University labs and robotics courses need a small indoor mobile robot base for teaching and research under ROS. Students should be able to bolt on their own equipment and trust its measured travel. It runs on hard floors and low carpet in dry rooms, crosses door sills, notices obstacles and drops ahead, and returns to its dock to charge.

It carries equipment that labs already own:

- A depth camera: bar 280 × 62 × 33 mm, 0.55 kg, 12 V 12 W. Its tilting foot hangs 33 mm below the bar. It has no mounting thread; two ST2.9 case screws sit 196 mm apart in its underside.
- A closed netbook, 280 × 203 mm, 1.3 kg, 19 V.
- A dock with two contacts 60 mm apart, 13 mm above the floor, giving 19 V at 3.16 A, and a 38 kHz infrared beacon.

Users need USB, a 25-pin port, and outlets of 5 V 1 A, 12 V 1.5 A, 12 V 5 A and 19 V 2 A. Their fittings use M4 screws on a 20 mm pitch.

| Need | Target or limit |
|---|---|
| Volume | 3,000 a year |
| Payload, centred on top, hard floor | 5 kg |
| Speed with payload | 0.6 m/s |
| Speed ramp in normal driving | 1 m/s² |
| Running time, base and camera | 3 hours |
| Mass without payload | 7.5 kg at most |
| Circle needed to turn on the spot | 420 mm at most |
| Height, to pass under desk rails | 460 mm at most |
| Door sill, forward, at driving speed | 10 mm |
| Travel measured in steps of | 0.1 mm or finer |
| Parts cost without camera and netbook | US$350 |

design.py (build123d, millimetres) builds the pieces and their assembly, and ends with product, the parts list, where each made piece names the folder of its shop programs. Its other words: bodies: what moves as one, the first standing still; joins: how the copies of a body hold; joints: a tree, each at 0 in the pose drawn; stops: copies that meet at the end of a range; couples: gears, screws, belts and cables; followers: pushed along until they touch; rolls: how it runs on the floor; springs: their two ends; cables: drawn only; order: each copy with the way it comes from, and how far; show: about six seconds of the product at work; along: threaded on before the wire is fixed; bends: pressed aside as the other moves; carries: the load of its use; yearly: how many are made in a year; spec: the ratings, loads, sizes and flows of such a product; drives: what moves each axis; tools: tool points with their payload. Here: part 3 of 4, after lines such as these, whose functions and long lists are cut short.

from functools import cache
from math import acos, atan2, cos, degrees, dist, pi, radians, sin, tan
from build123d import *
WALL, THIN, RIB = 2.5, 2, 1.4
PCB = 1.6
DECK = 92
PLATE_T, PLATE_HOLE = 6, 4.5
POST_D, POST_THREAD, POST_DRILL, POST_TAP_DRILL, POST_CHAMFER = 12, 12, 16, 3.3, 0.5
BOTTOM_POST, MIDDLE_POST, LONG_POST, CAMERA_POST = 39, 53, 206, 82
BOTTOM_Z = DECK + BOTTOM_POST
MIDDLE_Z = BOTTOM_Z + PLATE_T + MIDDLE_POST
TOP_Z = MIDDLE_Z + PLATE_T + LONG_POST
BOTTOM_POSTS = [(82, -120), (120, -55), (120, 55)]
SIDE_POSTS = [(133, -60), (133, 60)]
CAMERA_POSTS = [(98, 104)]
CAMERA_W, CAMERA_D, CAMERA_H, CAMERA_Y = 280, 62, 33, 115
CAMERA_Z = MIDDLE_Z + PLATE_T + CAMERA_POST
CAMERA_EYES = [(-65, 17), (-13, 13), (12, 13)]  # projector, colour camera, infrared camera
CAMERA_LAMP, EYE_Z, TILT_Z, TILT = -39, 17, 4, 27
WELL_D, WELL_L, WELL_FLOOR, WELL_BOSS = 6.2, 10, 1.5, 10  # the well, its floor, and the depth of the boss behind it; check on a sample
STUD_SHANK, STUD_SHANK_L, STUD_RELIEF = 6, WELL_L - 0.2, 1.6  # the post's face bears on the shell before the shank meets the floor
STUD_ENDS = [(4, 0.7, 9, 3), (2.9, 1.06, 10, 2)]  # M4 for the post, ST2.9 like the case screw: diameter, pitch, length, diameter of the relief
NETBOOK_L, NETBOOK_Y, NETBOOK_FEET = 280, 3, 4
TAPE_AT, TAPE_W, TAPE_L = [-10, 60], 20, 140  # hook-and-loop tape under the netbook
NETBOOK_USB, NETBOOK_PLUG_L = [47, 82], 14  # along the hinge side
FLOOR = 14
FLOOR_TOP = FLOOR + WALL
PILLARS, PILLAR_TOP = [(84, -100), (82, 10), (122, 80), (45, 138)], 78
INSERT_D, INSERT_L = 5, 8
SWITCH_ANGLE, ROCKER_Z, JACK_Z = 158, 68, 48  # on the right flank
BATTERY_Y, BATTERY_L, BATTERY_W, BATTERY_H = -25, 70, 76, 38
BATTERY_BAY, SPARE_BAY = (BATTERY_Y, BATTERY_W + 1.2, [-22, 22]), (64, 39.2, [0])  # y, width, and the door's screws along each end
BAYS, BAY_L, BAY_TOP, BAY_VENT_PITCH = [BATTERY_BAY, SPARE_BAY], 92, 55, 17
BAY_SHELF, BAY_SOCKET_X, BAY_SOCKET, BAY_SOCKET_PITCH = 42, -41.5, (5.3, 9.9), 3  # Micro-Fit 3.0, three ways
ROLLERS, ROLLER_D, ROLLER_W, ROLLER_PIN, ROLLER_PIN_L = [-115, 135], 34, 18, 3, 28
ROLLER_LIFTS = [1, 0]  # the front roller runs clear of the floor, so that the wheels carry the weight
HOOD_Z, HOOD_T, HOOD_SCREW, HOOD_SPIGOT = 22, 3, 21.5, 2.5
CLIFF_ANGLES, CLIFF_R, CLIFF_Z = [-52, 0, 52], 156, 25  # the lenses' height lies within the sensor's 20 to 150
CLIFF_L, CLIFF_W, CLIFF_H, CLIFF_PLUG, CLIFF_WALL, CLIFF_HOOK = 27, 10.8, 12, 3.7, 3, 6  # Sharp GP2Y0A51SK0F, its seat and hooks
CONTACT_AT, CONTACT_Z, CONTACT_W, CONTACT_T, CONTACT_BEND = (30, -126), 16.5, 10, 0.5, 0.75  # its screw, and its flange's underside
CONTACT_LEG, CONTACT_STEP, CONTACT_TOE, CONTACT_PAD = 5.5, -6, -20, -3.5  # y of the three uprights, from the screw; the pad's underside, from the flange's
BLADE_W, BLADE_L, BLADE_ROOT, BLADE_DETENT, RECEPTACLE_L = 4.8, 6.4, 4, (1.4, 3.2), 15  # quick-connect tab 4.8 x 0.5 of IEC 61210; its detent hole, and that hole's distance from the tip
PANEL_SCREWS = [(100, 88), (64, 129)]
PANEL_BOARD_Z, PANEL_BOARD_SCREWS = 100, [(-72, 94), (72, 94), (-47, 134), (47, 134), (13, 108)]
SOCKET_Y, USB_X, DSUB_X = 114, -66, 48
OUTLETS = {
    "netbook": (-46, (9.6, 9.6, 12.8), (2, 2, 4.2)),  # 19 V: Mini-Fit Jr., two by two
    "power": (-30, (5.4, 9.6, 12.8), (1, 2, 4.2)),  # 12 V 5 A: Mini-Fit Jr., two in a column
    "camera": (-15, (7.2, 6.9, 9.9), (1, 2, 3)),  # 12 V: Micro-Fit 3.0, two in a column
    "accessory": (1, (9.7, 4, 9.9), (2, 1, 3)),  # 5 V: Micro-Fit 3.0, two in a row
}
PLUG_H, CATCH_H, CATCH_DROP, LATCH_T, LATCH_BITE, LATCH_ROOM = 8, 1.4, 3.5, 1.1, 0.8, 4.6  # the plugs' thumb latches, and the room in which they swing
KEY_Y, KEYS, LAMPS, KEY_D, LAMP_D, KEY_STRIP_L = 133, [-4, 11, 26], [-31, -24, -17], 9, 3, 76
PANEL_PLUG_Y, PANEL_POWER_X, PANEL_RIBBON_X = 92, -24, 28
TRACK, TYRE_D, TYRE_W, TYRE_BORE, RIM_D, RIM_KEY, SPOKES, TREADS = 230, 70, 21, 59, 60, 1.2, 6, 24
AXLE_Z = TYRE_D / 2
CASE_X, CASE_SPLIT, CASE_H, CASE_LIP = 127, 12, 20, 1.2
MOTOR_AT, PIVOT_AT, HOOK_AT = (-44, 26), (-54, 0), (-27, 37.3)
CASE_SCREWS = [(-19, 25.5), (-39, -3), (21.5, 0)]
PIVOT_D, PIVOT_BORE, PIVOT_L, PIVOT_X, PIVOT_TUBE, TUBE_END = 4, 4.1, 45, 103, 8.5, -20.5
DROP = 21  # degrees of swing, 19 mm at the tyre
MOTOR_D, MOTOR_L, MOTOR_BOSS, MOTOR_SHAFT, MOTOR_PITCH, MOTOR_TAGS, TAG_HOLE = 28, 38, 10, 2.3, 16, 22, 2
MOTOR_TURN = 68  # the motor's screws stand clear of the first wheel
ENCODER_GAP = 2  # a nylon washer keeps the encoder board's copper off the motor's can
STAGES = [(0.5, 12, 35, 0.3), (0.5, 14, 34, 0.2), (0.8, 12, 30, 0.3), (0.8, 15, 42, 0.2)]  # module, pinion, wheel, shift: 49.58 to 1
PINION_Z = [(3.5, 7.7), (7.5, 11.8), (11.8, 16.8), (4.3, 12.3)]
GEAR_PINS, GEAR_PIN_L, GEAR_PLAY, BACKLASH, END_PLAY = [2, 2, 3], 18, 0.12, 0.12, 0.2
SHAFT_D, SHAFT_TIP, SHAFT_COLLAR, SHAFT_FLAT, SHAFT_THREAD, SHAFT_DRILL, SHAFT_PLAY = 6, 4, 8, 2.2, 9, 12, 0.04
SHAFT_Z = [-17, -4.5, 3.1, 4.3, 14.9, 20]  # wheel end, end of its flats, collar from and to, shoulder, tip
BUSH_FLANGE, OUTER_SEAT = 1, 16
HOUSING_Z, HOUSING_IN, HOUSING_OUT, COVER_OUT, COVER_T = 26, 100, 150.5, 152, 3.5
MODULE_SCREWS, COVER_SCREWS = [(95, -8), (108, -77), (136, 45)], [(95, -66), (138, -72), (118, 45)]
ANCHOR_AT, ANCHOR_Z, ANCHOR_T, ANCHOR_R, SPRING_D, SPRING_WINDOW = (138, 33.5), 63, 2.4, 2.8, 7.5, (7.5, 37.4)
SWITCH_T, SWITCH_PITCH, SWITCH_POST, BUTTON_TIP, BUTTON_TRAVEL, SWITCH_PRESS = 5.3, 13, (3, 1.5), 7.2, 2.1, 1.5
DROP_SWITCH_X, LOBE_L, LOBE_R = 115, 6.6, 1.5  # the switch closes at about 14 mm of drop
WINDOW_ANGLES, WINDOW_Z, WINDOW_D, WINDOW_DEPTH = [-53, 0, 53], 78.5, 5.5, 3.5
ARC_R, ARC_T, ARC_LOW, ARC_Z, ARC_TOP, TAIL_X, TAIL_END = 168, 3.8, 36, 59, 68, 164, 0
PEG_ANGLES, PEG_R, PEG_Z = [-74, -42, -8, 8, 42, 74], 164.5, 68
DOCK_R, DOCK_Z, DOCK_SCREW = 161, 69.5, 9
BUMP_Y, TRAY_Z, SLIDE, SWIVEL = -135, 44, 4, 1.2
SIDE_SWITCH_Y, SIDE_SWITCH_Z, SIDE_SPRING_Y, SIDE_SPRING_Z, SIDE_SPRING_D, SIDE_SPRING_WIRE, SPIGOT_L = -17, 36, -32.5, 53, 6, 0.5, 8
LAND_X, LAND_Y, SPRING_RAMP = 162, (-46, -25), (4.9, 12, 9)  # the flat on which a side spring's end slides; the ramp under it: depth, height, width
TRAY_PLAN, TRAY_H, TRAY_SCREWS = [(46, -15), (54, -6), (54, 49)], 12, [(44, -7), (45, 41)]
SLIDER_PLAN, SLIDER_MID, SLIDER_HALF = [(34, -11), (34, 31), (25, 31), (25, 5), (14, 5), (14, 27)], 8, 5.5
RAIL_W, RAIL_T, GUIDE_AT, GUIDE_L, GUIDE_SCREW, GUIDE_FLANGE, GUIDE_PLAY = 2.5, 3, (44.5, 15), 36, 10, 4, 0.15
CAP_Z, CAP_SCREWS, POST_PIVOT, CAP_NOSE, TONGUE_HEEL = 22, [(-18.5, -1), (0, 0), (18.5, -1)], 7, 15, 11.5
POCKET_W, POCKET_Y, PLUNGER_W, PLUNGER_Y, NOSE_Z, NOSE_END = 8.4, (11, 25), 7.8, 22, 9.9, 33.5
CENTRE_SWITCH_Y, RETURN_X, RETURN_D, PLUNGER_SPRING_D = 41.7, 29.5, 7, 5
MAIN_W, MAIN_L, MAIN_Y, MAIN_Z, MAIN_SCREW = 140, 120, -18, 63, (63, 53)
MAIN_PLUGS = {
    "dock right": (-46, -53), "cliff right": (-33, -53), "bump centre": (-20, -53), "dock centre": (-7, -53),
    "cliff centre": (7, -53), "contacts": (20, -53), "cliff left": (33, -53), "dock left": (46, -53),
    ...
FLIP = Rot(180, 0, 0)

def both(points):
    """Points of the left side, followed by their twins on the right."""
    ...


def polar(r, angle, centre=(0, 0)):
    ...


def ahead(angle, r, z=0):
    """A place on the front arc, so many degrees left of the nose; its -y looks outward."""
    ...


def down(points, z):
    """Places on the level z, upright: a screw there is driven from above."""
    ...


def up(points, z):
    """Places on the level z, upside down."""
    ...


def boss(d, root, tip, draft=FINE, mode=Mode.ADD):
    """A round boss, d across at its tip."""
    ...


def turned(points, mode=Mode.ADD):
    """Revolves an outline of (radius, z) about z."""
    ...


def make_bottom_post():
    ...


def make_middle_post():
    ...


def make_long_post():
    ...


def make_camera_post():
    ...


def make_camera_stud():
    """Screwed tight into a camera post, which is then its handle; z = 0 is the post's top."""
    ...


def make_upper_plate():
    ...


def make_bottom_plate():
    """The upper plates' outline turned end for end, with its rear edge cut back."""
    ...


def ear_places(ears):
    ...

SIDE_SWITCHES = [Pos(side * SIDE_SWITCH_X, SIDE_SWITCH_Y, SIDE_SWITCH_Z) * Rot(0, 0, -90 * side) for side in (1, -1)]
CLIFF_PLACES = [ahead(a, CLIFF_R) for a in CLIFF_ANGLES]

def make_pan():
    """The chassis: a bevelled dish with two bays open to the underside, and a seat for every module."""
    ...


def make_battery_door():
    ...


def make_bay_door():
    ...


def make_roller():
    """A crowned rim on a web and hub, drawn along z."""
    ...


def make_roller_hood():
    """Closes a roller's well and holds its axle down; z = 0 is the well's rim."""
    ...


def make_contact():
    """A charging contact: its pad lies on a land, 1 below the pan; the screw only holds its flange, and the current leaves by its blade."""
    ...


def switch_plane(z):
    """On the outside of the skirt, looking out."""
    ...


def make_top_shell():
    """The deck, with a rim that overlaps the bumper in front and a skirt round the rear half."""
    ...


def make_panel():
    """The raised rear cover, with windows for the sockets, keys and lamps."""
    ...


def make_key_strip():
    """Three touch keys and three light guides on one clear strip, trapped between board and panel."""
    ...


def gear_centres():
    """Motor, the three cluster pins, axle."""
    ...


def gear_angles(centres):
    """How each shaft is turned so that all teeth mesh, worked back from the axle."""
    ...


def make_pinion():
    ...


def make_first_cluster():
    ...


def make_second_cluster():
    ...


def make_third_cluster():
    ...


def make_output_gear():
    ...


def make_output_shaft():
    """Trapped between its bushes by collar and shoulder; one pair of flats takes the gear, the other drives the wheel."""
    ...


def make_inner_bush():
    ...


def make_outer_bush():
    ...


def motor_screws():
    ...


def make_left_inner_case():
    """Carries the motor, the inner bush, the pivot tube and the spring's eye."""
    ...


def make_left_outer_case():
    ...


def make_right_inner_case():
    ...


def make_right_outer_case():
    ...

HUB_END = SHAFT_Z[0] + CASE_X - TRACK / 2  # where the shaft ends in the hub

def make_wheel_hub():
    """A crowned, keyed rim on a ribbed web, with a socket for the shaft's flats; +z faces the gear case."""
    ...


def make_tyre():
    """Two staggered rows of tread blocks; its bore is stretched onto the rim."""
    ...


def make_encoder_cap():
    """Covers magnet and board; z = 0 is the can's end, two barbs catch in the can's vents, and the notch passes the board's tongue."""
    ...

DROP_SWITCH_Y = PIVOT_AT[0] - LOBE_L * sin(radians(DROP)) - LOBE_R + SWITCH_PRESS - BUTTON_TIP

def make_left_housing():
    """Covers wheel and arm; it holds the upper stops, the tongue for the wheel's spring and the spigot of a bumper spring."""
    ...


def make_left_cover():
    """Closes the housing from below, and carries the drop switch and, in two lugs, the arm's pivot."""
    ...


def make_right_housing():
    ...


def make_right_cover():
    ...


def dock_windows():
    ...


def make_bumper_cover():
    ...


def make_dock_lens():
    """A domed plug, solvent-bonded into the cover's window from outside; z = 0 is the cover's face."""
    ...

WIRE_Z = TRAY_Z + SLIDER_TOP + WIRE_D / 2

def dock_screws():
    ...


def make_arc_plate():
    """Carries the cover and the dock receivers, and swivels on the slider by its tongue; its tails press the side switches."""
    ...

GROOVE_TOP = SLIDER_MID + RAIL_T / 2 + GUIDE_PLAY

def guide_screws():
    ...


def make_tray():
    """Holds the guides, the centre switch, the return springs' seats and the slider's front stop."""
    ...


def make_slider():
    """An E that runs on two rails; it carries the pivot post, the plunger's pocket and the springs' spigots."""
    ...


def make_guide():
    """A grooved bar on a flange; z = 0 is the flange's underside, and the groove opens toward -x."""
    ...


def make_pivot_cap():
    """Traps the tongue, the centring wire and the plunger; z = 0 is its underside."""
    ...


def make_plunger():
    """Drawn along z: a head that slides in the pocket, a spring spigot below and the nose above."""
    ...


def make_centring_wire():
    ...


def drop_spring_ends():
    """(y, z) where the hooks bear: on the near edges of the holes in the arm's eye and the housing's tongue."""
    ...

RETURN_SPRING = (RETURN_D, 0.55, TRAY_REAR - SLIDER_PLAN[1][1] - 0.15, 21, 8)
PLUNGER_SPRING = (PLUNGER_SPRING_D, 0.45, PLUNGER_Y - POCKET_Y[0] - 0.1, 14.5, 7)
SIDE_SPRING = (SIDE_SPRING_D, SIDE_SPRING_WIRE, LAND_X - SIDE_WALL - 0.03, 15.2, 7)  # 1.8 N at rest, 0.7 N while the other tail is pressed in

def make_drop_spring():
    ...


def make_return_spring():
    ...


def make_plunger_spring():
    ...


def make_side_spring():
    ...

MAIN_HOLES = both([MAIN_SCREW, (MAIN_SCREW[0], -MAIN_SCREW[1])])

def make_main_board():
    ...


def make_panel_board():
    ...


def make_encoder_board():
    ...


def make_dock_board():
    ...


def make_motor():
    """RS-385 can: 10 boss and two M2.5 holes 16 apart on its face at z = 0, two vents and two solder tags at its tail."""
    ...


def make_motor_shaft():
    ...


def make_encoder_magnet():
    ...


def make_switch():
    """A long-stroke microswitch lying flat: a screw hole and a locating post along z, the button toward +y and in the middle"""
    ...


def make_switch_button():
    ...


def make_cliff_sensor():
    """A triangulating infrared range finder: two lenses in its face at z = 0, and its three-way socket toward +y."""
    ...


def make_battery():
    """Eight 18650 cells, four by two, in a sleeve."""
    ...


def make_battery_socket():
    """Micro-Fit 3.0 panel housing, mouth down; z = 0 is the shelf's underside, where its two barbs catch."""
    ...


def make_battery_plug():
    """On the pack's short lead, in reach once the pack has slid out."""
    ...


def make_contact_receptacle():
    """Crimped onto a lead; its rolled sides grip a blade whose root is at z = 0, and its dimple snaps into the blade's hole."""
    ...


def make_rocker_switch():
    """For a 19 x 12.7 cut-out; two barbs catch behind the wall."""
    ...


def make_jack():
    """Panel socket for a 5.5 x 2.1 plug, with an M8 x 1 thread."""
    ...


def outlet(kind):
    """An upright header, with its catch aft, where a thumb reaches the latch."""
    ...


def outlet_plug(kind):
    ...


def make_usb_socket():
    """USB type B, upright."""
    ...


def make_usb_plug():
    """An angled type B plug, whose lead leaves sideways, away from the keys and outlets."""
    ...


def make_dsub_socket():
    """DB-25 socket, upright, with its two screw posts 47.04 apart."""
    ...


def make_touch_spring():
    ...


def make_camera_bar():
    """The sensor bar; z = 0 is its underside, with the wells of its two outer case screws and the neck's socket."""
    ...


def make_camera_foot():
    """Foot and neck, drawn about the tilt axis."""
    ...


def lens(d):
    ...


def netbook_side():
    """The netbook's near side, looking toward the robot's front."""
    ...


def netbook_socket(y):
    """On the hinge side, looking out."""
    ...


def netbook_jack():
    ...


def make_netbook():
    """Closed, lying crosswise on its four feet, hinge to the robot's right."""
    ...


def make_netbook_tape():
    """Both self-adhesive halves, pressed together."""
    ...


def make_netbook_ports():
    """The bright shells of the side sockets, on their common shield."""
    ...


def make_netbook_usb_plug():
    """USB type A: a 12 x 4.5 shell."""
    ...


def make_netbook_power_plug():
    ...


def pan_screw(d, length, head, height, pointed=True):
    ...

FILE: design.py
def tapping(d, length):
    return pan_screw(d, length, 1.9 * d, 0.83 * d)


def socket_screw(profile, key, top):
    with BuildPart() as part:
        turned(profile)
        with BuildSketch(Plane.XY.offset(top)):
            RegularPolygon(key / 2, 6, major_radius=False)
        extrude(amount=-1.3, mode=Mode.SUBTRACT)
    return part.part


def make_plate_screw():
    return socket_screw([(0, -14), (1.55, -14), (2, -13.5), (2, 0), (3.8, 0), (3.8, 0.35), (3.1, 1.4), (1.6, 2.2), (0, 2.2)], 2.5, 2.2)


def make_door_screw():
    return socket_screw([(0, -8), (1.2, -8), (1.5, -7.7), (1.5, -1.86), (3.36, 0), (0, 0)], 2, 0)


def rod(d, length):
    """A dowel or stud, from z = 0 to length."""
    with BuildPart() as part:
        boss(d, 0, length, 0)
        chamfer(part.edges().filter_by(GeomType.CIRCLE), d / 10)
    return part.part


def insert(d, length):
    with BuildPart() as part:
        boss(d + 1, 0, -length, 0)
        Hole(d / 2)
    return part.part


def make_encoder_washer():
    with BuildPart() as part:
        boss(20, 0, ENCODER_GAP, 0)
        Hole(10.5 / 2)
    return part.part


def stud(length):
    with BuildPart() as part:
        boss(4, 0, -length, 0)
        chamfer(part.edges().sort_by(Axis.Z)[0], 0.45)
    return part.part


def make_jack_nut():
    with BuildPart() as part:
        with BuildSketch():
            RegularPolygon(6.5, 6, major_radius=False, rotation=30)
            Circle(4, mode=Mode.SUBTRACT)
        extrude(amount=4)
    return part.part


# ================================================================ places
SIDES = (1, -1)  # left, right


def arm(side):
    """The frame of a gear case: on the axle, at the motor's face, looking outward."""
    return Plane((side * CASE_X, 0, AXLE_Z), x_dir=(0, side, 0), z_dir=(side, 0, 0)).location


def on_arm(side, at, z=0):
    return arm(side) * Pos(side * at[0], at[1], z)


def shaft_place(side, k):
    """Shaft k of the train, from the motor (0) to the axle (4), turned to mesh."""
    centres = [(side * x, y) for x, y in gear_centres()]
    return arm(side) * Pos(*centres[k]) * Rot(0, 0, gear_angles(centres)[k])


def tail(side):
    """The motor's tail; x points aft."""
    return on_arm(side, MOTOR_AT, -MOTOR_L) * Rot(0, 0, 90 - 90 * side)


def along(start, end):
    return Plane(start, z_dir=Vector(end) - Vector(start)).location


ROLLER_PLACES = [Pos(0, y, lift) for y, lift in zip(ROLLERS, ROLLER_LIFTS)]
BLADES = [p * Pos(0, CONTACT_LEG, BLADE_ROOT) for p in down(both([CONTACT_AT]), CONTACT_Z)]
TRAY = Pos(0, BUMP_Y, TRAY_Z)
CAMERA = Pos(0, CAMERA_Y, CAMERA_Z)
CAMERA_FACE = CAMERA * Plane.XZ.offset(CAMERA_D / 2).location
NETBOOK = Pos(0, NETBOOK_Y, BOTTOM_Z + PLATE_T)
OUTLET_PLACES = {kind: Pos(sizes[0], SOCKET_Y, PANEL_BOARD_Z) for kind, sizes in OUTLETS.items()}
DROP_SWITCHES = [Pos(side * DROP_SWITCH_X, DROP_SWITCH_Y, HOUSING_Z) for side in SIDES]
CENTRE_SWITCH = TRAY * Pos(0, CENTRE_SWITCH_Y, NOSE_Z - SWITCH_T / 2) * Rot(0, 0, 180)
DROP_SPRINGS = [[(side * ANCHOR_AT[0], *end) for end in drop_spring_ends()] for side in SIDES]
RETURN_SPRINGS = [[(side * RETURN_X, BUMP_Y + SLIDER_PLAN[1][1] + d, TRAY_Z + SLIDER_MID) for d in (0, RETURN_SPRING[2])] for side in SIDES]
SIDE_SPRINGS = [[(side * (LAND_X - d), SIDE_SPRING_Y, SIDE_SPRING_Z) for d in (0, SIDE_SPRING[2])] for side in SIDES]
PLUNGER_SPRING_ENDS = [(0, BUMP_Y + PLUNGER_Y - d, TRAY_Z + SLIDER_MID + 0.1) for d in (0, PLUNGER_SPRING[2])]

if __name__ == "__main__":
    upper_plate, hood, hub, tyre = make_upper_plate(), make_roller_hood(), make_wheel_hub(), make_tyre()
    bottom_post, middle_post, long_post, camera_post = make_bottom_post(), make_middle_post(), make_long_post(), make_camera_post()
    shaft, inner_bush, outer_bush, motor, motor_shaft = make_output_shaft(), make_inner_bush(), make_outer_bush(), make_motor(), make_motor_shaft()
    magnet, encoder_board, cliff_sensor, dock_board = make_encoder_magnet(), make_encoder_board(), make_cliff_sensor(), make_dock_board()
    switch, button, touch_spring, tape = make_switch(), make_switch_button(), make_touch_spring(), make_netbook_tape()
    drop_spring, return_spring, side_spring = make_drop_spring(), make_return_spring(), make_side_spring()
    large, long_large, small, short_small = tapping(2.9, 9.5), tapping(2.9, 13), tapping(2.2, 9.5), tapping(2.2, 6.5)
    motor_screw, hub_screw = pan_screw(2.5, 5, 5, 2.1, False), pan_screw(3, 8, 5.6, 2.4, False)
    plate_screw, door_screw, deck_insert, door_insert = make_plate_screw(), make_door_screw(), insert(4, INSERT_L), insert(3, 5)
    thin_pin, thick_pin, pivot_pin, roller_pin = rod(2, GEAR_PIN_L), rod(3, GEAR_PIN_L), rod(PIVOT_D, PIVOT_L), rod(ROLLER_PIN, ROLLER_PIN_L)
    short_stud, long_stud, washer, camera_lens = stud(16), stud(25), make_encoder_washer(), lens(CAMERA_EYES[1][1])
    camera_stud, contact, receptacle = make_camera_stud(), make_contact(), make_contact_receptacle()
    door_screws = [(x, y + dy) for y, _, ears in BAYS for x, dy in ear_places(ears)]
    wheels = [arm(side) * Pos(0, 0, TRACK / 2 - CASE_X) for side in SIDES]
    switches = [*DROP_SWITCHES, *SIDE_SWITCHES, CENTRE_SWITCH]
    assembly = Compound(children=[
        Location() * make_pan(),  # Chassis pan-1
        Pos(0, BATTERY_Y, FLOOR) * make_battery_door(),  # Battery door-1
        Pos(0, SPARE_BAY[0], FLOOR) * make_bay_door(),  # Bay door-1
        *[p * door_insert for p in up(door_screws, FLOOR_TOP)],  # Door insert
        *[p * door_screw for p in up(door_screws, FLOOR)],  # Door screw
        Pos(0, BATTERY_Y, FLOOR_TOP) * make_battery(),  # Battery-1
        Pos(BAY_SOCKET_X, BATTERY_Y, BAY_SHELF) * make_battery_socket(),  # Battery socket-1
        Pos(BAY_SOCKET_X, BATTERY_Y, BAY_SHELF) * make_battery_plug(),  # Battery plug-1
        *[p * Pos(0, 0, ROLLER_D / 2) * Rot(0, 90, 0) * make_roller() for p in ROLLER_PLACES],  # Roller
        *[p * Pos(-ROLLER_PIN_L / 2, 0, ROLLER_D / 2) * Rot(0, 90, 0) * roller_pin for p in ROLLER_PLACES],  # Roller axle
        *[p * Pos(0, 0, HOOD_Z) * hood for p in ROLLER_PLACES],  # Roller hood
        *[p * Pos(way * HOOD_SCREW, 0, HOOD_Z + HOOD_SPIGOT + WALL) * large for p in ROLLER_PLACES for way in (1, -1)],  # Hood screw
        *[p * contact for p in down(both([CONTACT_AT]), CONTACT_Z)],  # Charging contact
        *[p * large for p in up(both([CONTACT_AT]), CONTACT_Z)],  # Contact screw
        *[p * receptacle for p in BLADES],  # Contact receptacle
        *[p * Pos(0, 0, CLIFF_Z) * cliff_sensor for p in CLIFF_PLACES],  # Cliff sensor
        arm(1) * make_left_inner_case(),  # Left inner case-1
        arm(1) * make_left_outer_case(),  # Left outer case-1
        arm(-1) * make_right_inner_case(),  # Right inner case-1
        arm(-1) * make_right_outer_case(),  # Right outer case-1
        *[on_arm(side, at, CASE_SPLIT + WALL) * small for side in SIDES for at in CASE_SCREWS],  # Case screw
        *[on_arm(side, MOTOR_AT) * Rot(0, 0, (side - 1) * MOTOR_TURN) * motor for side in SIDES],  # Motor
        *[shaft_place(side, 0) * motor_shaft for side in SIDES],  # Motor shaft
        *[on_arm(side, at, THIN) * motor_screw for side in SIDES for at in motor_screws()],  # Motor screw
        *[shaft_place(side, 0) * magnet for side in SIDES],  # Encoder magnet

        *[tail(side) * FLIP * washer for side in SIDES],  # Encoder washer
        *[tail(side) * FLIP * Pos(0, 0, ENCODER_GAP) * encoder_board for side in SIDES],  # Encoder board
        *[tail(side) * make_encoder_cap() for side in SIDES],  # Encoder cap
        *[shaft_place(side, 0) * Pos(0, 0, PINION_Z[0][0]) * make_pinion() for side in SIDES],  # Pinion
        *[shaft_place(side, 1) * make_first_cluster() for side in SIDES],  # First cluster
        *[shaft_place(side, 2) * make_second_cluster() for side in SIDES],  # Second cluster
        *[shaft_place(side, 3) * make_third_cluster() for side in SIDES],  # Third cluster
        *[arm(side) * make_output_gear() for side in SIDES],  # Output gear
        *[on_arm(side, at, 1) * thin_pin for side in SIDES for at in gear_centres()[1:3]],  # Thin gear pin
        *[on_arm(side, gear_centres()[3], 1) * thick_pin for side in SIDES],  # Thick gear pin
        *[arm(side) * shaft for side in SIDES],  # Output shaft
        *[arm(side) * Pos(0, 0, THIN) * inner_bush for side in SIDES],  # Inner bush
        *[arm(side) * Pos(0, 0, OUTER_SEAT) * FLIP * outer_bush for side in SIDES],  # Outer bush
        *[p * hub for p in wheels],  # Wheel hub
        *[p * tyre for p in wheels],  # Tyre
        *[p * Pos(0, 0, HUB_END - THIN) * FLIP * hub_screw for p in wheels],  # Hub screw
        Location() * make_left_housing(),  # Left housing-1
        Location() * make_right_housing(),  # Right housing-1
        Location() * make_left_cover(),  # Left cover-1
        Location() * make_right_cover(),  # Right cover-1
        *[on_arm(side, PIVOT_AT, PIVOT_X - CASE_X) * pivot_pin for side in SIDES],  # Pivot pin
        *[p * large for p in up(both(COVER_SCREWS), HOUSING_Z - COVER_T)],  # Cover screw
        *[p * large for p in down(both(MODULE_SCREWS), HOUSING_Z + WALL)],  # Module screw
        *[along(*ends) * drop_spring for ends in DROP_SPRINGS],  # Drop spring
        *[p * switch for p in switches],  # Switch
        *[p * button for p in switches],  # Switch button
        *[p * Pos(-SWITCH_PITCH / 2, 0, SWITCH_T) * long_large for p in switches],  # Switch screw
        TRAY * make_tray(),  # Bumper tray-1
        *[TRAY * p * large for p in down(both(TRAY_SCREWS), THIN)],  # Tray screw
        TRAY * make_slider(),  # Slider-1
        *[TRAY * Pos(side * GUIDE_AT[0], GUIDE_AT[1], GROOVE_TOP) * Rot(0, 0, 90 - 90 * side) * make_guide() for side in SIDES],  # Guide
        *[TRAY * p * small for p in down(guide_screws(), GROOVE_TOP + THIN)],  # Guide screw
        *[along(*ends) * return_spring for ends in RETURN_SPRINGS],  # Return spring
        TRAY * Pos(0, PLUNGER_Y, SLIDER_MID + 0.1) * Rot(-90, 0, 0) * make_plunger(),  # Plunger-1
        along(*PLUNGER_SPRING_ENDS) * make_plunger_spring(),  # Plunger spring-1
        Pos(0, BUMP_Y, WIRE_Z) * make_centring_wire(),  # Centring wire-1
        TRAY * Pos(0, 0, CAP_Z) * make_pivot_cap(),  # Pivot cap-1
        *[TRAY * p * small for p in down(CAP_SCREWS, CAP_Z + THIN)],  # Cap screw
        Location() * make_arc_plate(),  # Arc plate-1
        *[along(*ends) * side_spring for ends in SIDE_SPRINGS],  # Side spring
        *[ahead(a, DOCK_R, DOCK_Z) * dock_board for a in WINDOW_ANGLES],  # Dock board
        *[p * Pos(0, 0, DOCK_Z + PCB) * short_small for p in dock_screws()],  # Dock screw
        Location() * make_bumper_cover(),  # Bumper cover-1
        *[window.location * make_dock_lens() for window in dock_windows()],  # Dock lens
        *[ahead(a, PEG_R, PEG_Z - THIN) * FLIP * small for a in PEG_ANGLES],  # Bumper screw
        Pos(0, MAIN_Y, MAIN_Z) * make_main_board(),  # Main board-1
        *[Pos(0, MAIN_Y) * p * large for p in down(MAIN_HOLES, MAIN_Z + PCB)],  # Board screw
        Location() * make_top_shell(),  # Top shell-1
        *[p * long_large for p in up(both(PILLARS), PILLAR_TOP - WALL)],  # Shell screw
        *[p * deck_insert for p in down(both(BOTTOM_POSTS), DECK)],  # Deck insert
        switch_plane(ROCKER_Z).location * Pos(0, 0, -0.3) * make_rocker_switch(),  # Power switch-1
        switch_plane(JACK_Z).location * make_jack(),  # Charging jack-1
        switch_plane(JACK_Z).location * Pos(0, 0, -6.1) * make_jack_nut(),  # Jack nut-1
        Location() * make_panel(),  # Socket panel-1
        *[p * large for p in up(both(PANEL_SCREWS), DECK - WALL)],  # Panel screw
        Pos(0, SOCKET_Y, PANEL_BOARD_Z - PCB) * make_panel_board(),  # Panel board-1
        *[p * large for p in up(PANEL_BOARD_SCREWS, PANEL_BOARD_Z - PCB)],  # Panel board screw
        Pos(0, KEY_Y, PANEL_BOARD_Z) * make_key_strip(),  # Key strip-1
        *[Pos(x, KEY_Y, PANEL_BOARD_Z) * touch_spring for x in KEYS],  # Touch spring
        OUTLET_PLACES["netbook"] * outlet("netbook"),  # Netbook outlet-1
        OUTLET_PLACES["power"] * outlet("power"),  # Power outlet-1
        OUTLET_PLACES["camera"] * outlet("camera"),  # Camera outlet-1
        OUTLET_PLACES["accessory"] * outlet("accessory"),  # Accessory outlet-1
        OUTLET_PLACES["netbook"] * outlet_plug("netbook"),  # Netbook outlet plug-1
        OUTLET_PLACES["camera"] * outlet_plug("camera"),  # Camera outlet plug-1
        Pos(USB_X, SOCKET_Y, PANEL_BOARD_Z) * make_usb_socket(),  # USB socket-1
        Pos(USB_X, SOCKET_Y, PANEL_BOARD_Z) * make_usb_plug(),  # USB plug-1
        Pos(DSUB_X, SOCKET_Y, PANEL_BOARD_Z) * make_dsub_socket(),  # Serial socket-1
        *[p * short_stud for p in down(both(BOTTOM_POSTS), DECK + 9)],  # Deck stud
        *[p * bottom_post for p in down(both(BOTTOM_POSTS), DECK)],  # Bottom post
        Pos(0, 0, BOTTOM_Z) * make_bottom_plate(),  # Bottom plate-1
        *[p * plate_screw for p in down(both(BOTTOM_POSTS), BOTTOM_Z + PLATE_T)],  # Bottom plate screw
        *[p * middle_post for p in down(both(SIDE_POSTS), BOTTOM_Z + PLATE_T)],  # Middle post
        *[p * plate_screw for p in up(both(SIDE_POSTS), BOTTOM_Z)],  # Middle post screw
        *[p * long_stud for p in down(both(SIDE_POSTS), MIDDLE_Z + 15.5)],  # Plate stud
        *[Pos(0, 0, z) * upper_plate for z in (MIDDLE_Z, TOP_Z)],  # Upper plate
        *[p * long_post for p in down(both(SIDE_POSTS), MIDDLE_Z + PLATE_T)],  # Long post
        *[p * plate_screw for p in down(both(SIDE_POSTS), TOP_Z + PLATE_T)],  # Top plate screw
        *[p * camera_post for p in down(both(CAMERA_POSTS), MIDDLE_Z + PLATE_T)],  # Camera post
        *[p * plate_screw for p in up(both(CAMERA_POSTS), MIDDLE_Z)],  # Camera post screw
        *[p * camera_stud for p in down(both(CAMERA_POSTS), CAMERA_Z)],  # Camera stud
        CAMERA * make_camera_bar(),  # Camera bar-1
        CAMERA * Pos(0, 0, TILT_Z) * make_camera_foot(),  # Camera foot-1
        CAMERA_FACE * Pos(CAMERA_EYES[0][0], EYE_Z) * lens(CAMERA_EYES[0][1]),  # Projector lens-1
        *[CAMERA_FACE * Pos(x, EYE_Z) * camera_lens for x, _ in CAMERA_EYES[1:]],  # Camera lens
        CAMERA_FACE * Pos(CAMERA_LAMP, EYE_Z) * lens(3),  # Camera lamp-1
        *[NETBOOK * Pos(x, 0) * tape for x in TAPE_AT],  # Netbook tape
        NETBOOK * make_netbook(),  # Netbook-1
        NETBOOK * netbook_side().location * make_netbook_ports(),  # Netbook ports-1
        *[NETBOOK * netbook_socket(y) * make_netbook_usb_plug() for y in NETBOOK_USB],  # Netbook USB plug
        NETBOOK * netbook_jack() * make_netbook_power_plug(),  # Netbook power plug-1
    ])


# ================================================================ what the robot is and does
def copies(name, count, first=1):
    return [f"{name}-{k}" for k in range(first, first + count)]


def made(folder, material, finish, **more):
    return {"folder": folder, "material": material, "finish": finish, **more}


def bought(name, finish=None, grams=None, **more):
    return {"bought": name, **({"finish": finish} if finish else {}), **({"grams": grams} if grams else {}), **more}


def tapped(d, pitch, start, end):
    return {"male": False, "d": d, "pitch": pitch, "from": list(start), "to": list(end)}


def post_piece(folder, length):
    threads = [tapped(4, 0.7, (0, 0, 0), (0, 0, POST_THREAD)), tapped(4, 0.7, (0, 0, length), (0, 0, length - POST_THREAD))]
    return made(folder, "aluminium 6061-T6", "aluminium", threads=threads)


SHELL, BLACK, WHITE = "#26272b plastic", "#17171a plastic", "#ece9e0 plastic"
MOTOR_NAME = "DC motor RS-385, 12 V, 8800 rpm at 5 mNm and 0.75 A, double shaft"
SWITCH_NAME = "microswitch D2HW-C201H, pin plunger with 1.4 overtravel, 0.75 N, 24 V 1 A"
CAMERA_NAME = "Kinect depth camera 12 V 12 W with tilt motor"
NETBOOK_NAME = "netbook 11.6 inch, 19 V 40 W, with its own battery"

PIECES = {
    "Chassis pan": made("pan", "ABS", BLACK),
    "Top shell": made("top_shell", "ABS", SHELL),
    "Socket panel": made("panel", "ABS", BLACK),
    "Key strip": made("key_strip", "PC", "clear"),
    "Battery door": made("battery_door", "ABS", BLACK),
    "Bay door": made("bay_door", "ABS", BLACK),
    "Roller": made("roller", "acetal (POM)", "#8d8a84 plastic"),
    "Roller hood": made("roller_hood", "ABS", BLACK),
    "Charging contact": made("contact", "brass C260", "nickel"),
    "Left inner case": made("left_inner_case", "PA6-GF30", BLACK),
    "Left outer case": made("left_outer_case", "PA6-GF30", BLACK),
    "Right inner case": made("right_inner_case", "PA6-GF30", BLACK),
    "Right outer case": made("right_outer_case", "PA6-GF30", BLACK),
    "Pinion": made("pinion", "brass C360", "brass"),
    "First cluster": made("first_cluster", "acetal (POM)", WHITE),
    "Second cluster": made("second_cluster", "PA6", WHITE),
    "Third cluster": made("third_cluster", "acetal (POM)", WHITE),
    "Output gear": made("output_gear", "PA6", WHITE),
    "Output shaft": made("output_shaft", "free-cutting steel 11SMnPb30", "steel", threads=[tapped(3, 0.5, (0, 0, SHAFT_Z[0]), (0, 0, SHAFT_Z[0] + SHAFT_THREAD))]),
    "Inner bush": made("inner_bush", "sintered bronze", "bronze"),
    "Outer bush": made("outer_bush", "sintered bronze", "bronze"),
    "Wheel hub": made("wheel_hub", "ABS", SHELL),
    "Tyre": made("tyre", "rubber NR", "black rubber"),
    "Encoder cap": made("encoder_cap", "ABS", BLACK),
    "Left housing": made("left_housing", "ABS", SHELL),
    "Right housing": made("right_housing", "ABS", SHELL),
    "Left cover": made("left_cover", "ABS", BLACK),
    "Right cover": made("right_cover", "ABS", BLACK),
    "Drop spring": made("drop_spring", "spring steel", "steel"),
    "Bumper cover": made("bumper_cover", "ABS", SHELL),
    "Dock lens": made("dock_lens", "PC", "clear"),
    "Arc plate": made("arc_plate", "ABS", BLACK),
    "Bumper tray": made("tray", "ABS", BLACK),
    "Slider": made("slider", "acetal (POM)", WHITE),
    "Guide": made("guide", "PA6", WHITE),
    "Pivot cap": made("pivot_cap", "ABS", SHELL),
    "Plunger": made("plunger", "PA6", WHITE),
    "Centring wire": made("centring_wire", "spring steel", "steel", flexible=True),
    "Return spring": made("return_spring", "spring steel", "steel"),
    "Plunger spring": made("plunger_spring", "spring steel", "steel"),
    "Side spring": made("side_spring", "spring steel", "steel"),
    "Main board": made("main_board", "FR4", "green"),
    "Panel board": made("panel_board", "FR4", "green"),
    "Encoder board": made("encoder_board", "FR4", "green"),
    "Dock board": made("dock_board", "FR4", "green"),
    "Bottom plate": made("bottom_plate", "acrylic", BLACK),
    "Upper plate": made("upper_plate", "acrylic", BLACK),
    "Bottom post": post_piece("bottom_post", BOTTOM_POST),
    "Middle post": post_piece("middle_post", MIDDLE_POST),
    "Long post": post_piece("long_post", LONG_POST),
    "Camera post": post_piece("camera_post", CAMERA_POST),
    "Camera stud": made("camera_stud", "free-cutting steel 11SMnPb30", "zinc steel", threads=[
        {**tapped(d, pitch, (0, 0, shoulder + way * STUD_RELIEF), (0, 0, shoulder + way * length)), "male": True}
        for (d, pitch, length, _), shoulder, way in zip(STUD_ENDS, (0, STUD_SHANK_L), (-1, 1))]),
    "Motor": bought(MOTOR_NAME, "zinc steel", 68, threads=[tapped(2.5, 0.45, (*p, 0), (*p, -4)) for p in (polar(MOTOR_PITCH / 2, MOTOR_TURN + a) for a in (0, 180))]),
    "Motor shaft": bought(MOTOR_NAME, "steel", 2),
    "Encoder magnet": bought("encoder magnet disc, bonded ferrite, 26 poles, 18 x 3", "#303030 plastic", 3),
    "Cliff sensor": bought("infrared distance sensor GP2Y0A51SK0F, 20 to 150 mm, 5 V 12 mA, analogue output", BLACK, 2.7),
    "Switch": bought(SWITCH_NAME, BLACK, 0.7),
    "Switch button": bought(SWITCH_NAME, "#c0281e plastic", 0.02),
    "Battery": bought("lithium-ion battery pack 4S2P 14.8 V 4.4 Ah with protection board and thermistor", "#2b58b8 plastic", 395),
    "Battery socket": bought("Micro-Fit 3.0 panel housing 43640, three ways, 8.5 A", BLACK, 1),
    "Battery plug": bought("Micro-Fit 3.0 housing 43645, three ways, 8.5 A", BLACK, 1),
    "Contact receptacle": bought("quick-connect receptacle 4.8 x 0.5, crimped on its lead, 10 A", "tin", 0.5),
    "Power switch": bought("snap-in rocker switch 21 x 15, 24 V 10 A", BLACK, 4),
    "Charging jack": bought("JACK 5.5x2.1"),
    "Jack nut": bought("ISO4035 M8x1"),
    "Netbook outlet": bought("Mini-Fit Jr. header 5566-04A, 9 A", WHITE, 2),
    "Power outlet": bought("Mini-Fit Jr. header 5566-02A, 9 A", WHITE, 1),
    "Camera outlet": bought("Micro-Fit 3.0 header 43045-0212, 8.5 A", BLACK, 0.6),
    "Accessory outlet": bought("Micro-Fit 3.0 header 43650-0215, 8.5 A", BLACK, 0.5),
    "Netbook outlet plug": bought("Mini-Fit Jr. plug 5557-04R, 9 A", BLACK, 2),
    "Camera outlet plug": bought("Micro-Fit 3.0 plug 43025-0200, 8.5 A", BLACK, 0.6),
    "USB socket": bought("USB type B socket, upright", "nickel", 4),
    "USB plug": bought("USB type B plug, angled", BLACK, 7),
    "Serial socket": bought("DB-25 socket, upright", "nickel", 12),
    "Touch spring": bought("touch-key electrode, tinned wire coil 6 x 13, fitted at 11.5", "tin", 0.2),
    "Camera bar": bought(CAMERA_NAME, "#101012 plastic", 400, threads=[  # those of its own case screws
        tapped(*STUD_ENDS[1][:2], (x, y - CAMERA_Y, WELL_L + WELL_FLOOR), (x, y - CAMERA_Y, WELL_L + WELL_FLOOR + WELL_BOSS)) for x, y in both(CAMERA_POSTS)]),
    "Camera foot": bought(CAMERA_NAME, BLACK, 145),
    "Projector lens": bought(CAMERA_NAME, "#6a6075 plastic", 1),
    "Camera lens": bought(CAMERA_NAME, "#39333c plastic", 1),
    "Camera lamp": bought(CAMERA_NAME, "#d8f0d0 plastic", 0.1),
    "Netbook": bought(NETBOOK_NAME, "#1d1e22 plastic", 1300),
    "Netbook ports": bought(NETBOOK_NAME, "nickel", 6),
    "Netbook tape": bought(f"self-adhesive hook-and-loop tape {TAPE_W} x {TAPE_L}", BLACK, 3),
    "Netbook USB plug": bought("USB type A plug, moulded on its lead", BLACK, 6),
    "Netbook power plug": bought("barrel plug 5.5 x 2.5, angled, moulded on its lead", BLACK, 4),
    "Thin gear pin": bought(f"ISO2338 2x{GEAR_PIN_L}"),
    "Thick gear pin": bought(f"ISO2338 3x{GEAR_PIN_L}"),
    "Pivot pin": bought(f"ISO2338 {PIVOT_D}x{PIVOT_L}"),
    "Roller axle": bought(f"ISO2338 {ROLLER_PIN}x{ROLLER_PIN_L}"),
    "Deck insert": bought(f"INSERT M4x{INSERT_L}"),
    "Door insert": bought("INSERT M3x5"),
    "Door screw": bought("ISO10642 M3x8"),
    "Motor screw": bought("ISO7045 M2.5x5"),  # with a locking patch
    "Hub screw": bought("ISO7045 M3x8"),  # with a locking patch
    "Encoder washer": bought("NYLON M10"),
    "Deck stud": bought("ROD M4x16"),
    "Plate stud": bought("ROD M4x25"),
    "Shell screw": bought("TAPPING 2.9x13"),
    "Switch screw": bought("TAPPING 2.9x13"),
    **{f"{use} screw": bought("TAPPING 2.9x9.5") for use in ("Hood", "Contact", "Cover", "Module", "Tray", "Board", "Panel", "Panel board")},
    **{f"{use} screw": bought("TAPPING 2.2x9.5") for use in ("Case", "Guide", "Cap", "Bumper")},
    "Dock screw": bought("TAPPING 2.2x6.5"),
    **{f"{use} screw": bought("ISO7380 M4x14", "blackened steel") for use in ("Bottom plate", "Middle post", "Top plate", "Camera post")},
}

X, UP, DOWN, AFT, FORE = [1, 0, 0], [0, 0, 1], [0, 0, -1], [0, 1, 0], [0, -1, 0]
HANDS = [(1, "left", 1), (2, "right", -1)]  # copy number, name, side
GEARS = ["Pinion", "First cluster", "Second cluster", "Third cluster", "Output gear"]
SHAFTS = ["rotor", "first cluster", "second cluster", "third cluster", "wheel"]


def point(place):
    return [round(v, 3) for v in place.position]


def hinge(name, on, moves, at, axis, **more):
    return {"name": name, "type": "hinge", "on": on, "moves": moves, "at": list(at), "axis": axis, **more}


def slide(name, on, moves, at, axis, travel, **more):
    return {"name": name, "type": "slide", "on": on, "moves": moves, "at": list(at), "axis": axis, "range": travel, **more}


def put(names, way=None, travel=30, **more):
    return {"put": [names] if isinstance(names, str) else names, **({"from": list(way), "travel": travel} if way else {}), **more}


def each(name, n, per_side):
    return copies(name, per_side, 1 + per_side * (n - 1))


BODIES = {
    "base": ["Chassis pan-1"],
    "front roller": ["Roller-1"],
    "rear roller": ["Roller-2"],
    "slider": ["Slider-1", "Pivot cap-1", "Centring wire-1", "Plunger spring-1", *copies("Cap screw", 3)],
    "plunger": ["Plunger-1"],
    "bumper": ["Arc plate-1", "Bumper cover-1", *copies("Dock lens", 3), *copies("Dock board", 3), *copies("Dock screw", 6), *copies("Bumper screw", len(PEG_ANGLES))],
    "centre button": ["Switch button-5"],
    "camera foot": ["Camera foot-1"],
}
JOINTS = [
    *(hinge(name, "base", name, point(p * Pos(0, 0, ROLLER_D / 2)), X) for name, p in zip(("front roller", "rear roller"), ROLLER_PLACES)),
    slide("bumper slide", "base", "slider", (0, BUMP_Y, TRAY_Z + SLIDER_MID), AFT, [0, SLIDE]),
    hinge("bumper swivel", "slider", "bumper", (0, BUMP_Y, ARC_Z), UP, range=[-SWIVEL, SWIVEL]),
    slide("plunger", "slider", "plunger", PLUNGER_SPRING_ENDS[0], FORE, [0, 2.4]),
    slide("centre switch", "base", "centre button", point(CENTRE_SWITCH * Pos(0, BUTTON_TIP, SWITCH_T / 2)), AFT, [0, BUTTON_TRAVEL]),
    hinge("camera tilt", "base", "camera foot", point(CAMERA * Pos(0, 0, TILT_Z)), X, range=[-TILT, TILT]),
]
FOLLOWERS = [
    {"joint": "plunger", "between": ["Plunger-1", "Switch-5"], "toward": -1},
    {"joint": "centre switch", "between": ["Switch button-5", "Plunger-1"], "toward": -1},
]
STOPS = [
    {"joint": "bumper slide", "at": 0, "between": ["Slider-1", "Bumper tray-1"]},
    {"joint": "bumper slide", "at": SLIDE, "between": ["Arc plate-1", "Chassis pan-1"]},
    {"joint": "bumper swivel", "at": SWIVEL, "between": ["Arc plate-1", "Chassis pan-1"]},
    {"joint": "bumper swivel", "at": -SWIVEL, "between": ["Arc plate-1", "Chassis pan-1"]},
]
SPRINGS = [{"copy": "Plunger spring-1", "from": ["plunger", PLUNGER_SPRING_ENDS[0]], "to": ["slider", PLUNGER_SPRING_ENDS[1]]}]
NETBOOK_PLUGS = [*copies("Netbook USB plug", 2), "Netbook power plug-1"]
PANEL_PARTS = [*(f"{kind.title()} outlet-1" for kind in OUTLETS), *copies("Touch spring", 3), "USB socket-1", "Serial socket-1"]
JOINS = [
    # the inserts are heat-set: their knurls melt into the bosses
    *([insert, "Chassis pan-1", "press"] for insert in copies("Door insert", 6)),
    *([insert, "Top shell-1", "press"] for insert in copies("Deck insert", 6)),
    *([lens, "Bumper cover-1", "glue"] for lens in copies("Dock lens", 3)),
    *([part, "Panel board-1", "solder"] for part in PANEL_PARTS),
    *([sensor, "Chassis pan-1", "snap"] for sensor in copies("Cliff sensor", 3)),
    ["Netbook outlet plug-1", "Netbook outlet-1", "snap"], ["Camera outlet plug-1", "Camera outlet-1", "snap"], ["Battery plug-1", "Battery socket-1", "snap"],
    ["USB plug-1", "USB socket-1", "press"], *([f"Contact receptacle-{n}", f"Charging contact-{n}", "snap"] for n in (1, 2)),
    ["Power switch-1", "Top shell-1", "snap"], ["Battery socket-1", "Chassis pan-1", "snap"],
    *([tape, piece, "glue"] for tape in copies("Netbook tape", 2) for piece in ("Bottom plate-1", "Netbook-1")),
    *([plug, "Netbook-1", "press"] for plug in NETBOOK_PLUGS),
]
COUPLES, DRIVES, MODULE_STEPS = [], [], {}

for n, hand, side in HANDS:
    inner, outer, housing, cover = (f"{hand.title()} {piece}-1" for piece in ("inner case", "outer case", "housing", "cover"))
    out, inward, swing = [side, 0, 0], [-side, 0, 0], f"{hand} arm"
    pins = [*each("Thin gear pin", n, 2), f"Thick gear pin-{n}"]
    BODIES |= {
        swing: [inner, outer, *pins, *each("Case screw", n, 3), *each("Motor screw", n, 2), *(f"{p}-{n}" for p in ("Motor", "Encoder washer", "Encoder board", "Encoder cap", "Inner bush", "Outer bush"))],
        f"{hand} rotor": [f"{p}-{n}" for p in ("Motor shaft", "Pinion", "Encoder magnet")],
        **{f"{hand} {SHAFTS[k]}": [f"{GEARS[k]}-{n}"] for k in (1, 2, 3)},
        f"{hand} wheel": [f"{p}-{n}" for p in ("Output shaft", "Output gear", "Wheel hub", "Tyre", "Hub screw")],
        f"{hand} drop button": [f"Switch button-{n}"],
        f"{hand} bump button": [f"Switch button-{n + 2}"],
    }
    JOINTS += [
        hinge(f"{hand} swing", "base", swing, point(on_arm(side, PIVOT_AT)), [-1, 0, 0], range=[0, DROP], lifted=True, holds_by="load"),
        *(hinge(f"{hand} {SHAFTS[k]}", swing, f"{hand} {SHAFTS[k]}", point(shaft_place(side, k)), X) for k in (4, 3, 2, 1, 0)),
        slide(f"{hand} drop switch", "base", f"{hand} drop button", point(DROP_SWITCHES[n - 1] * Pos(0, BUTTON_TIP, SWITCH_T / 2)), FORE, [0, BUTTON_TRAVEL]),
        slide(f"{hand} bump switch", "base", f"{hand} bump button", point(SIDE_SWITCHES[n - 1] * Pos(0, BUTTON_TIP, SWITCH_T / 2)), inward, [0, BUTTON_TRAVEL]),
    ]
    COUPLES += [{"follows": f"{hand} {SHAFTS[k]}", "drive": f"{hand} {SHAFTS[k + 1]}", "ratio": -STAGES[k][2] / STAGES[k][1],
                 "between": [f"{GEARS[k]}-{n}", f"{GEARS[k + 1]}-{n}"]} for k in (3, 2, 1, 0)]
    # the motor gives 5 mNm rated and 16 mNm at its 3 A limit, through greased gears; the robot's top speed is 0.7 m/s, and it ramps to it at 1 m/s2.
    # The arms stay on their stops up to 3.4 m/s2, when pushing with the peak torque, and on the edge of a 12 mm sill.
    DRIVES += [{"joint": f"{hand} wheel", "by": [f"Motor-{n}", f"Motor shaft-{n}"], "rated": 0.2, "peak": 0.63, "speed": 1150, "brake": False}]
    FOLLOWERS += [{"joint": f"{hand} drop switch", "between": [f"Switch button-{n}", inner], "toward": -1},
                  {"joint": f"{hand} bump switch", "between": [f"Switch button-{n + 2}", "Arc plate-1"], "toward": -1}]
    STOPS += [{"joint": f"{hand} swing", "at": 0, "between": [outer, housing]}, {"joint": f"{hand} swing", "at": DROP, "between": [inner, cover]}]
    SPRINGS += [{"copy": f"{name}-{n}", "from": [body, ends[n - 1][0]], "to": ["base", ends[n - 1][1]]}
                for name, body, ends in (("Drop spring", swing, DROP_SPRINGS), ("Return spring", "slider", RETURN_SPRINGS), ("Side spring", "bumper", SIDE_SPRINGS))]
    JOINS += [
        [f"Pinion-{n}", f"Motor shaft-{n}", "press"], [f"Encoder magnet-{n}", f"Motor shaft-{n}", "press"],
        [f"Encoder board-{n}", f"Motor-{n}", "solder"], [f"Encoder cap-{n}", f"Motor-{n}", "snap"],
        [f"Inner bush-{n}", inner, "press"], [f"Outer bush-{n}", outer, "press"], [f"Side spring-{n}", housing, "press"],
        [f"Tyre-{n}", f"Wheel hub-{n}", "press"],  # stretched onto the keyed rim, where it is 0.9 larger than moulded
    ]
    MODULE_STEPS[hand] = [
        {"group": f"{hand} motor", "steps": [put([f"Motor-{n}", f"Motor shaft-{n}"]), put(f"Pinion-{n}", out)]},
        {"group": f"{hand} case lid", "steps": [put(outer), put(f"Outer bush-{n}", inward)]},
        {"group": f"{hand} road wheel", "steps": [put(f"Wheel hub-{n}"), put(f"Tyre-{n}", inward)]},
        {"group": f"{hand} cover", "steps": [put(cover), put([f"Switch-{n}", f"Switch button-{n}"], UP), put(f"Switch screw-{n}", UP)]},
        {"group": f"{hand} drive", "steps": [
            put(inner), put(f"Inner bush-{n}", out), put(f"@{hand} motor", inward), put(each("Motor screw", n, 2), out),
            put(pins, out), put(f"Output shaft-{n}", out, 45), *(put(f"{GEARS[k]}-{n}", out) for k in (1, 4, 2, 3)),
            # teeth and pins are greased before the lid goes on
            put(f"@{hand} case lid", out), put(each("Case screw", n, 3), out), put(f"@{hand} road wheel", inward, 60), put(f"Hub screw-{n}", inward, 50),
            *(put(f"Encoder {part}-{n}", inward) for part in ("washer", "board", "magnet", "cap")), put(f"@{hand} cover", DOWN, 45), put(f"Pivot pin-{n}", out, 55),
            put(f"Drop spring-{n}", Vector(DROP_SPRINGS[n - 1][1]) - Vector(DROP_SPRINGS[n - 1][0]), 20)]},
        # the spring goes in hooked to the arm; once the cover is on, its free hook is drawn to the tongue through the roof's window
        {"group": f"{hand} module", "steps": [put(housing), put(f"@{hand} drive", DOWN, 70), put(each("Cover screw", n, 3), DOWN), put(f"Side spring-{n}", out, 15)]},
        put(f"@{hand} module", UP, 90), put(each("Module screw", n, 3), UP, 70),
        put([f"Switch-{n + 2}", f"Switch button-{n + 2}"], UP, 60), put(f"Switch screw-{n + 2}", UP, 60),
    ]
# the posts hold the camera's bar level, so its own tilt motor only swings the hanging foot; the ratings are estimates
DRIVES += [{"joint": "camera tilt", "by": ["Camera bar-1", "Camera foot-1"], "rated": 0.15, "peak": 0.3, "speed": 20}]

SWITCH_WAY = list(switch_plane(0).z_dir)
ORDER = [
    put("Chassis pan-1"), put(copies("Door insert", 6), DOWN), put("Battery socket-1", UP, 40),
    *(step for n in (1, 2) for step in ({"group": f"roller {n}", "steps": [put(f"Roller-{n}"), put(f"Roller axle-{n}", X)]}, put(f"@roller {n}", UP, 90))),
    put(copies("Roller hood", 2), UP, 70), put(copies("Hood screw", 4), UP, 70),
    put(copies("Charging contact", 2), DOWN), put(copies("Contact screw", 2), DOWN), put(copies("Contact receptacle", 2), UP, 70),
    put(copies("Cliff sensor", 3), UP, 60),
    *MODULE_STEPS["left"], *MODULE_STEPS["right"],
    {"group": "bumper arc", "steps": [put("Arc plate-1"), put(copies("Dock board", 3), UP), put(copies("Dock screw", 6), UP)]},
    {"group": "bumper module", "steps": [
        put("Bumper tray-1"), put(["Switch-5", "Switch button-5"], UP), put("Switch screw-5", UP), put("Slider-1", UP),
        *({"put": [f"Guide-{n}"], "path": [[2.6 * side, 0, 0], [0, 0, 25]]} for n, _, side in HANDS), put(copies("Guide screw", 4), UP),
        put("Plunger-1", UP), put("Plunger spring-1", UP), put(copies("Return spring", 2), UP),
        put("@bumper arc", UP, 45), {"put": ["Centring wire-1"], "path": [[0, 3.5, 0], [0, 0, 30]]}, put("Pivot cap-1", UP), put(copies("Cap screw", 3), UP),
        put("Bumper cover-1", UP, 70), put(copies("Bumper screw", len(PEG_ANGLES)), DOWN, 50),
        *(put(f"Dock lens-{k + 1}", window.z_dir, 10) for k, window in enumerate(dock_windows()))]},
    put("@bumper module", UP, 70), put(copies("Tray screw", 4), UP, 50),
    put("Main board-1", UP, 40), put(copies("Board screw", 4), UP, 40),
    {"group": "socket board", "steps": [put("Panel board-1"), put(PANEL_PARTS, UP)]},
    {"group": "panel", "steps": [put("Socket panel-1"), put("Key strip-1", DOWN), put("@socket board", DOWN), put(copies("Panel board screw", 5), DOWN)]},
    {"group": "lid", "steps": [
        put("Top shell-1"), put(copies("Deck insert", 6), UP), put(["Power switch-1", "Charging jack-1"], SWITCH_WAY),
        put("Jack nut-1", [-v for v in SWITCH_WAY], 12), put("@panel", UP), put(copies("Panel screw", 4), DOWN, 80)]},
    put("@lid", UP, 80), put(copies("Shell screw", 8), DOWN, 90),
    put("Battery plug-1", DOWN, 40), put("Battery-1", DOWN, 60), put(["Battery door-1", "Bay door-1"], DOWN), put(copies("Door screw", 6), DOWN),
    put(["Netbook outlet plug-1", "Camera outlet plug-1", "USB plug-1"], UP),
    put(copies("Deck stud", 6), UP), put(copies("Bottom post", 6), UP),
    {"group": "bottom deck", "steps": [put("Bottom plate-1"), put(copies("Middle post", 4), UP), put(copies("Middle post screw", 4), DOWN)]},
    put("@bottom deck", UP), put(copies("Bottom plate screw", 6), UP, 70), put(copies("Netbook tape", 2), UP), put(["Netbook-1", "Netbook ports-1"], UP, 70),
    put(copies("Netbook USB plug", 2), [-1, 0, 0], 12), put("Netbook power plug-1", FORE, 12),
    *({"group": f"camera leg {n}", "steps": [put(f"Camera post-{n}"), put(f"Camera stud-{n}", UP)]} for n in (1, 2)),
    # the camera's two outer case screws are taken out, and the legs screwed into their wells by hand
    {"group": "camera deck", "steps": [
        put(["Camera bar-1", "Camera foot-1", "Projector lens-1", *copies("Camera lens", 2), "Camera lamp-1"]),
        *(put(f"@camera leg {n}", DOWN, 60) for n in (1, 2)), put("Upper plate-1", DOWN), put(copies("Camera post screw", 2), DOWN)]},
    put(copies("Plate stud", 4), UP), put("@camera deck", UP), put(copies("Long post", 4), UP, 130),
    put("Upper plate-2", UP), put(copies("Top plate screw", 4), UP),
]


def cable(d, colour, leaves, *points, arrives=DOWN, on=None):
    """A lead through points, of which some add their direction; on is the moving body that carries its first point."""
    path = [Vector(p[:3]) for p in points]
    between = [(b - a).normalized() + (c - b).normalized() for a, b, c in zip(path, path[1:], path[2:])]
    ways = [Vector(leaves), *(Vector(p[3]) if len(p) > 3 else way for p, way in zip(points[1:], between)), Vector(arrives)]
    through = [["base", [round(v, 1) for v in p], [round(v, 3) for v in way.normalized()]] for p, way in zip(path, ways)]
    through[0][0] = on or "base"
    return {"d": d, "finish": f"{colour} plastic", "through": through}


def loom(colours, *route, d=0.9, pins=(), **ends):
    """Thin cores that run side by side; pins: the steps from core to core in the first socket and the last."""
    cores = [cable(d, colour, *route, **ends) for colour in colours]
    steps = [(0.8, 0.6, 0.3)] * len(cores[0]["through"])
    if pins:
        steps[0], steps[-1] = pins
    for k, core in enumerate(cores):
        shift = k - (len(cores) - 1) / 2
        for stop, step in zip(core["through"], steps):
            stop[1] = [round(v + shift * dv, 1) for v, dv in zip(stop[1], step)]
    return cores


BUMP_CORES, DROP_CORES, CLIFF_CORES, DOCK_CORES = ("yellow", "black"), ("blue", "black"), ("red", "black", "white"), ("orange", "black", "green")
WHEEL_CORES = ("orange", "brown", "black", "red", "green", "blue")
ZH_H, PH_H, XH_H, VH_H, NV_H, IDC_H, XH_PITCH, VH_PITCH, NV_PITCH = 4.5, 5.7, 7, 11, 11, 9, 2.5, 3.96, 5  # heights and pitches of the boards' sockets
LOOM_GAP = MAIN_Y - MAIN_L / 2 - 4  # leads from below rise between the bumper's tray and the main board

def socket(name, height, dx=0, dy=0):
    x, y = MAIN_PLUGS[name]
    return x + dx, y + MAIN_Y + dy, MAIN_Z + PCB + height


def arch(foot, end):
    """Up from the point foot (x, y), over a half circle and down into a socket."""
    r = dist(foot, end[:2]) / 2
    return [(*foot, end[2] - 14, UP), (*foot, end[2], UP), ((foot[0] + end[0]) / 2, (foot[1] + end[1]) / 2, end[2] + r), end]


def from_below(name, height, aside, dx=0):
    end = socket(name, height, dx)
    return arch((end[0] + aside, LOOM_GAP), end)


def hank(turns, first_angle, front, rear):
    """Spare lead, wound into long loops that lie beside the netbook."""
    (x, z), r, points = (-105, 154), 14, []
    for k in range(turns):
        dx, dz = polar(r, first_angle + 28 * k)
        near, far = front + 5 * k, rear - 6 * k
        points += [(x + dx, far - r, z + dz, FORE), (x + dx, near + r, z + dz, FORE), (x, near, z),
                   (x - dx, near + r, z - dz, AFT), (x - dx, far - r, z - dz, AFT), (x, far, z)]
    return points[:-1]


def service_loop(x, end_x, end_z):
    """Slack behind the spare bay, so that the lid lifts far enough to be unplugged."""
    return [(x, 62, 66, AFT), (x, 80, 65, AFT), (x, 92, 52, DOWN), (x, 92, 34, DOWN), ((x + end_x) / 2, 100, 26, AFT), (end_x, 108, 34, UP),
            (end_x, 108, 58, UP), (end_x, PANEL_PLUG_Y, end_z - 3, UP), (end_x, PANEL_PLUG_Y, end_z)]


def cliff_plug(k):
    return point(CLIFF_PLACES[k] * Pos(0, CLIFF_W / 2 + CLIFF_PLUG / 2, CLIFF_Z + CLIFF_H - 1))


def blade_top(k):
    return point(BLADES[k] * Pos(0, 0, RECEPTACLE_L))


def outlet_top(kind):
    return point(OUTLET_PLACES[kind] * Pos(0, 0, OUTLETS[kind][1][2] + PLUG_H))


def netbook_plug(y):
    return point(NETBOOK * netbook_socket(y) * Pos(0, 0, NETBOOK_PLUG_L))
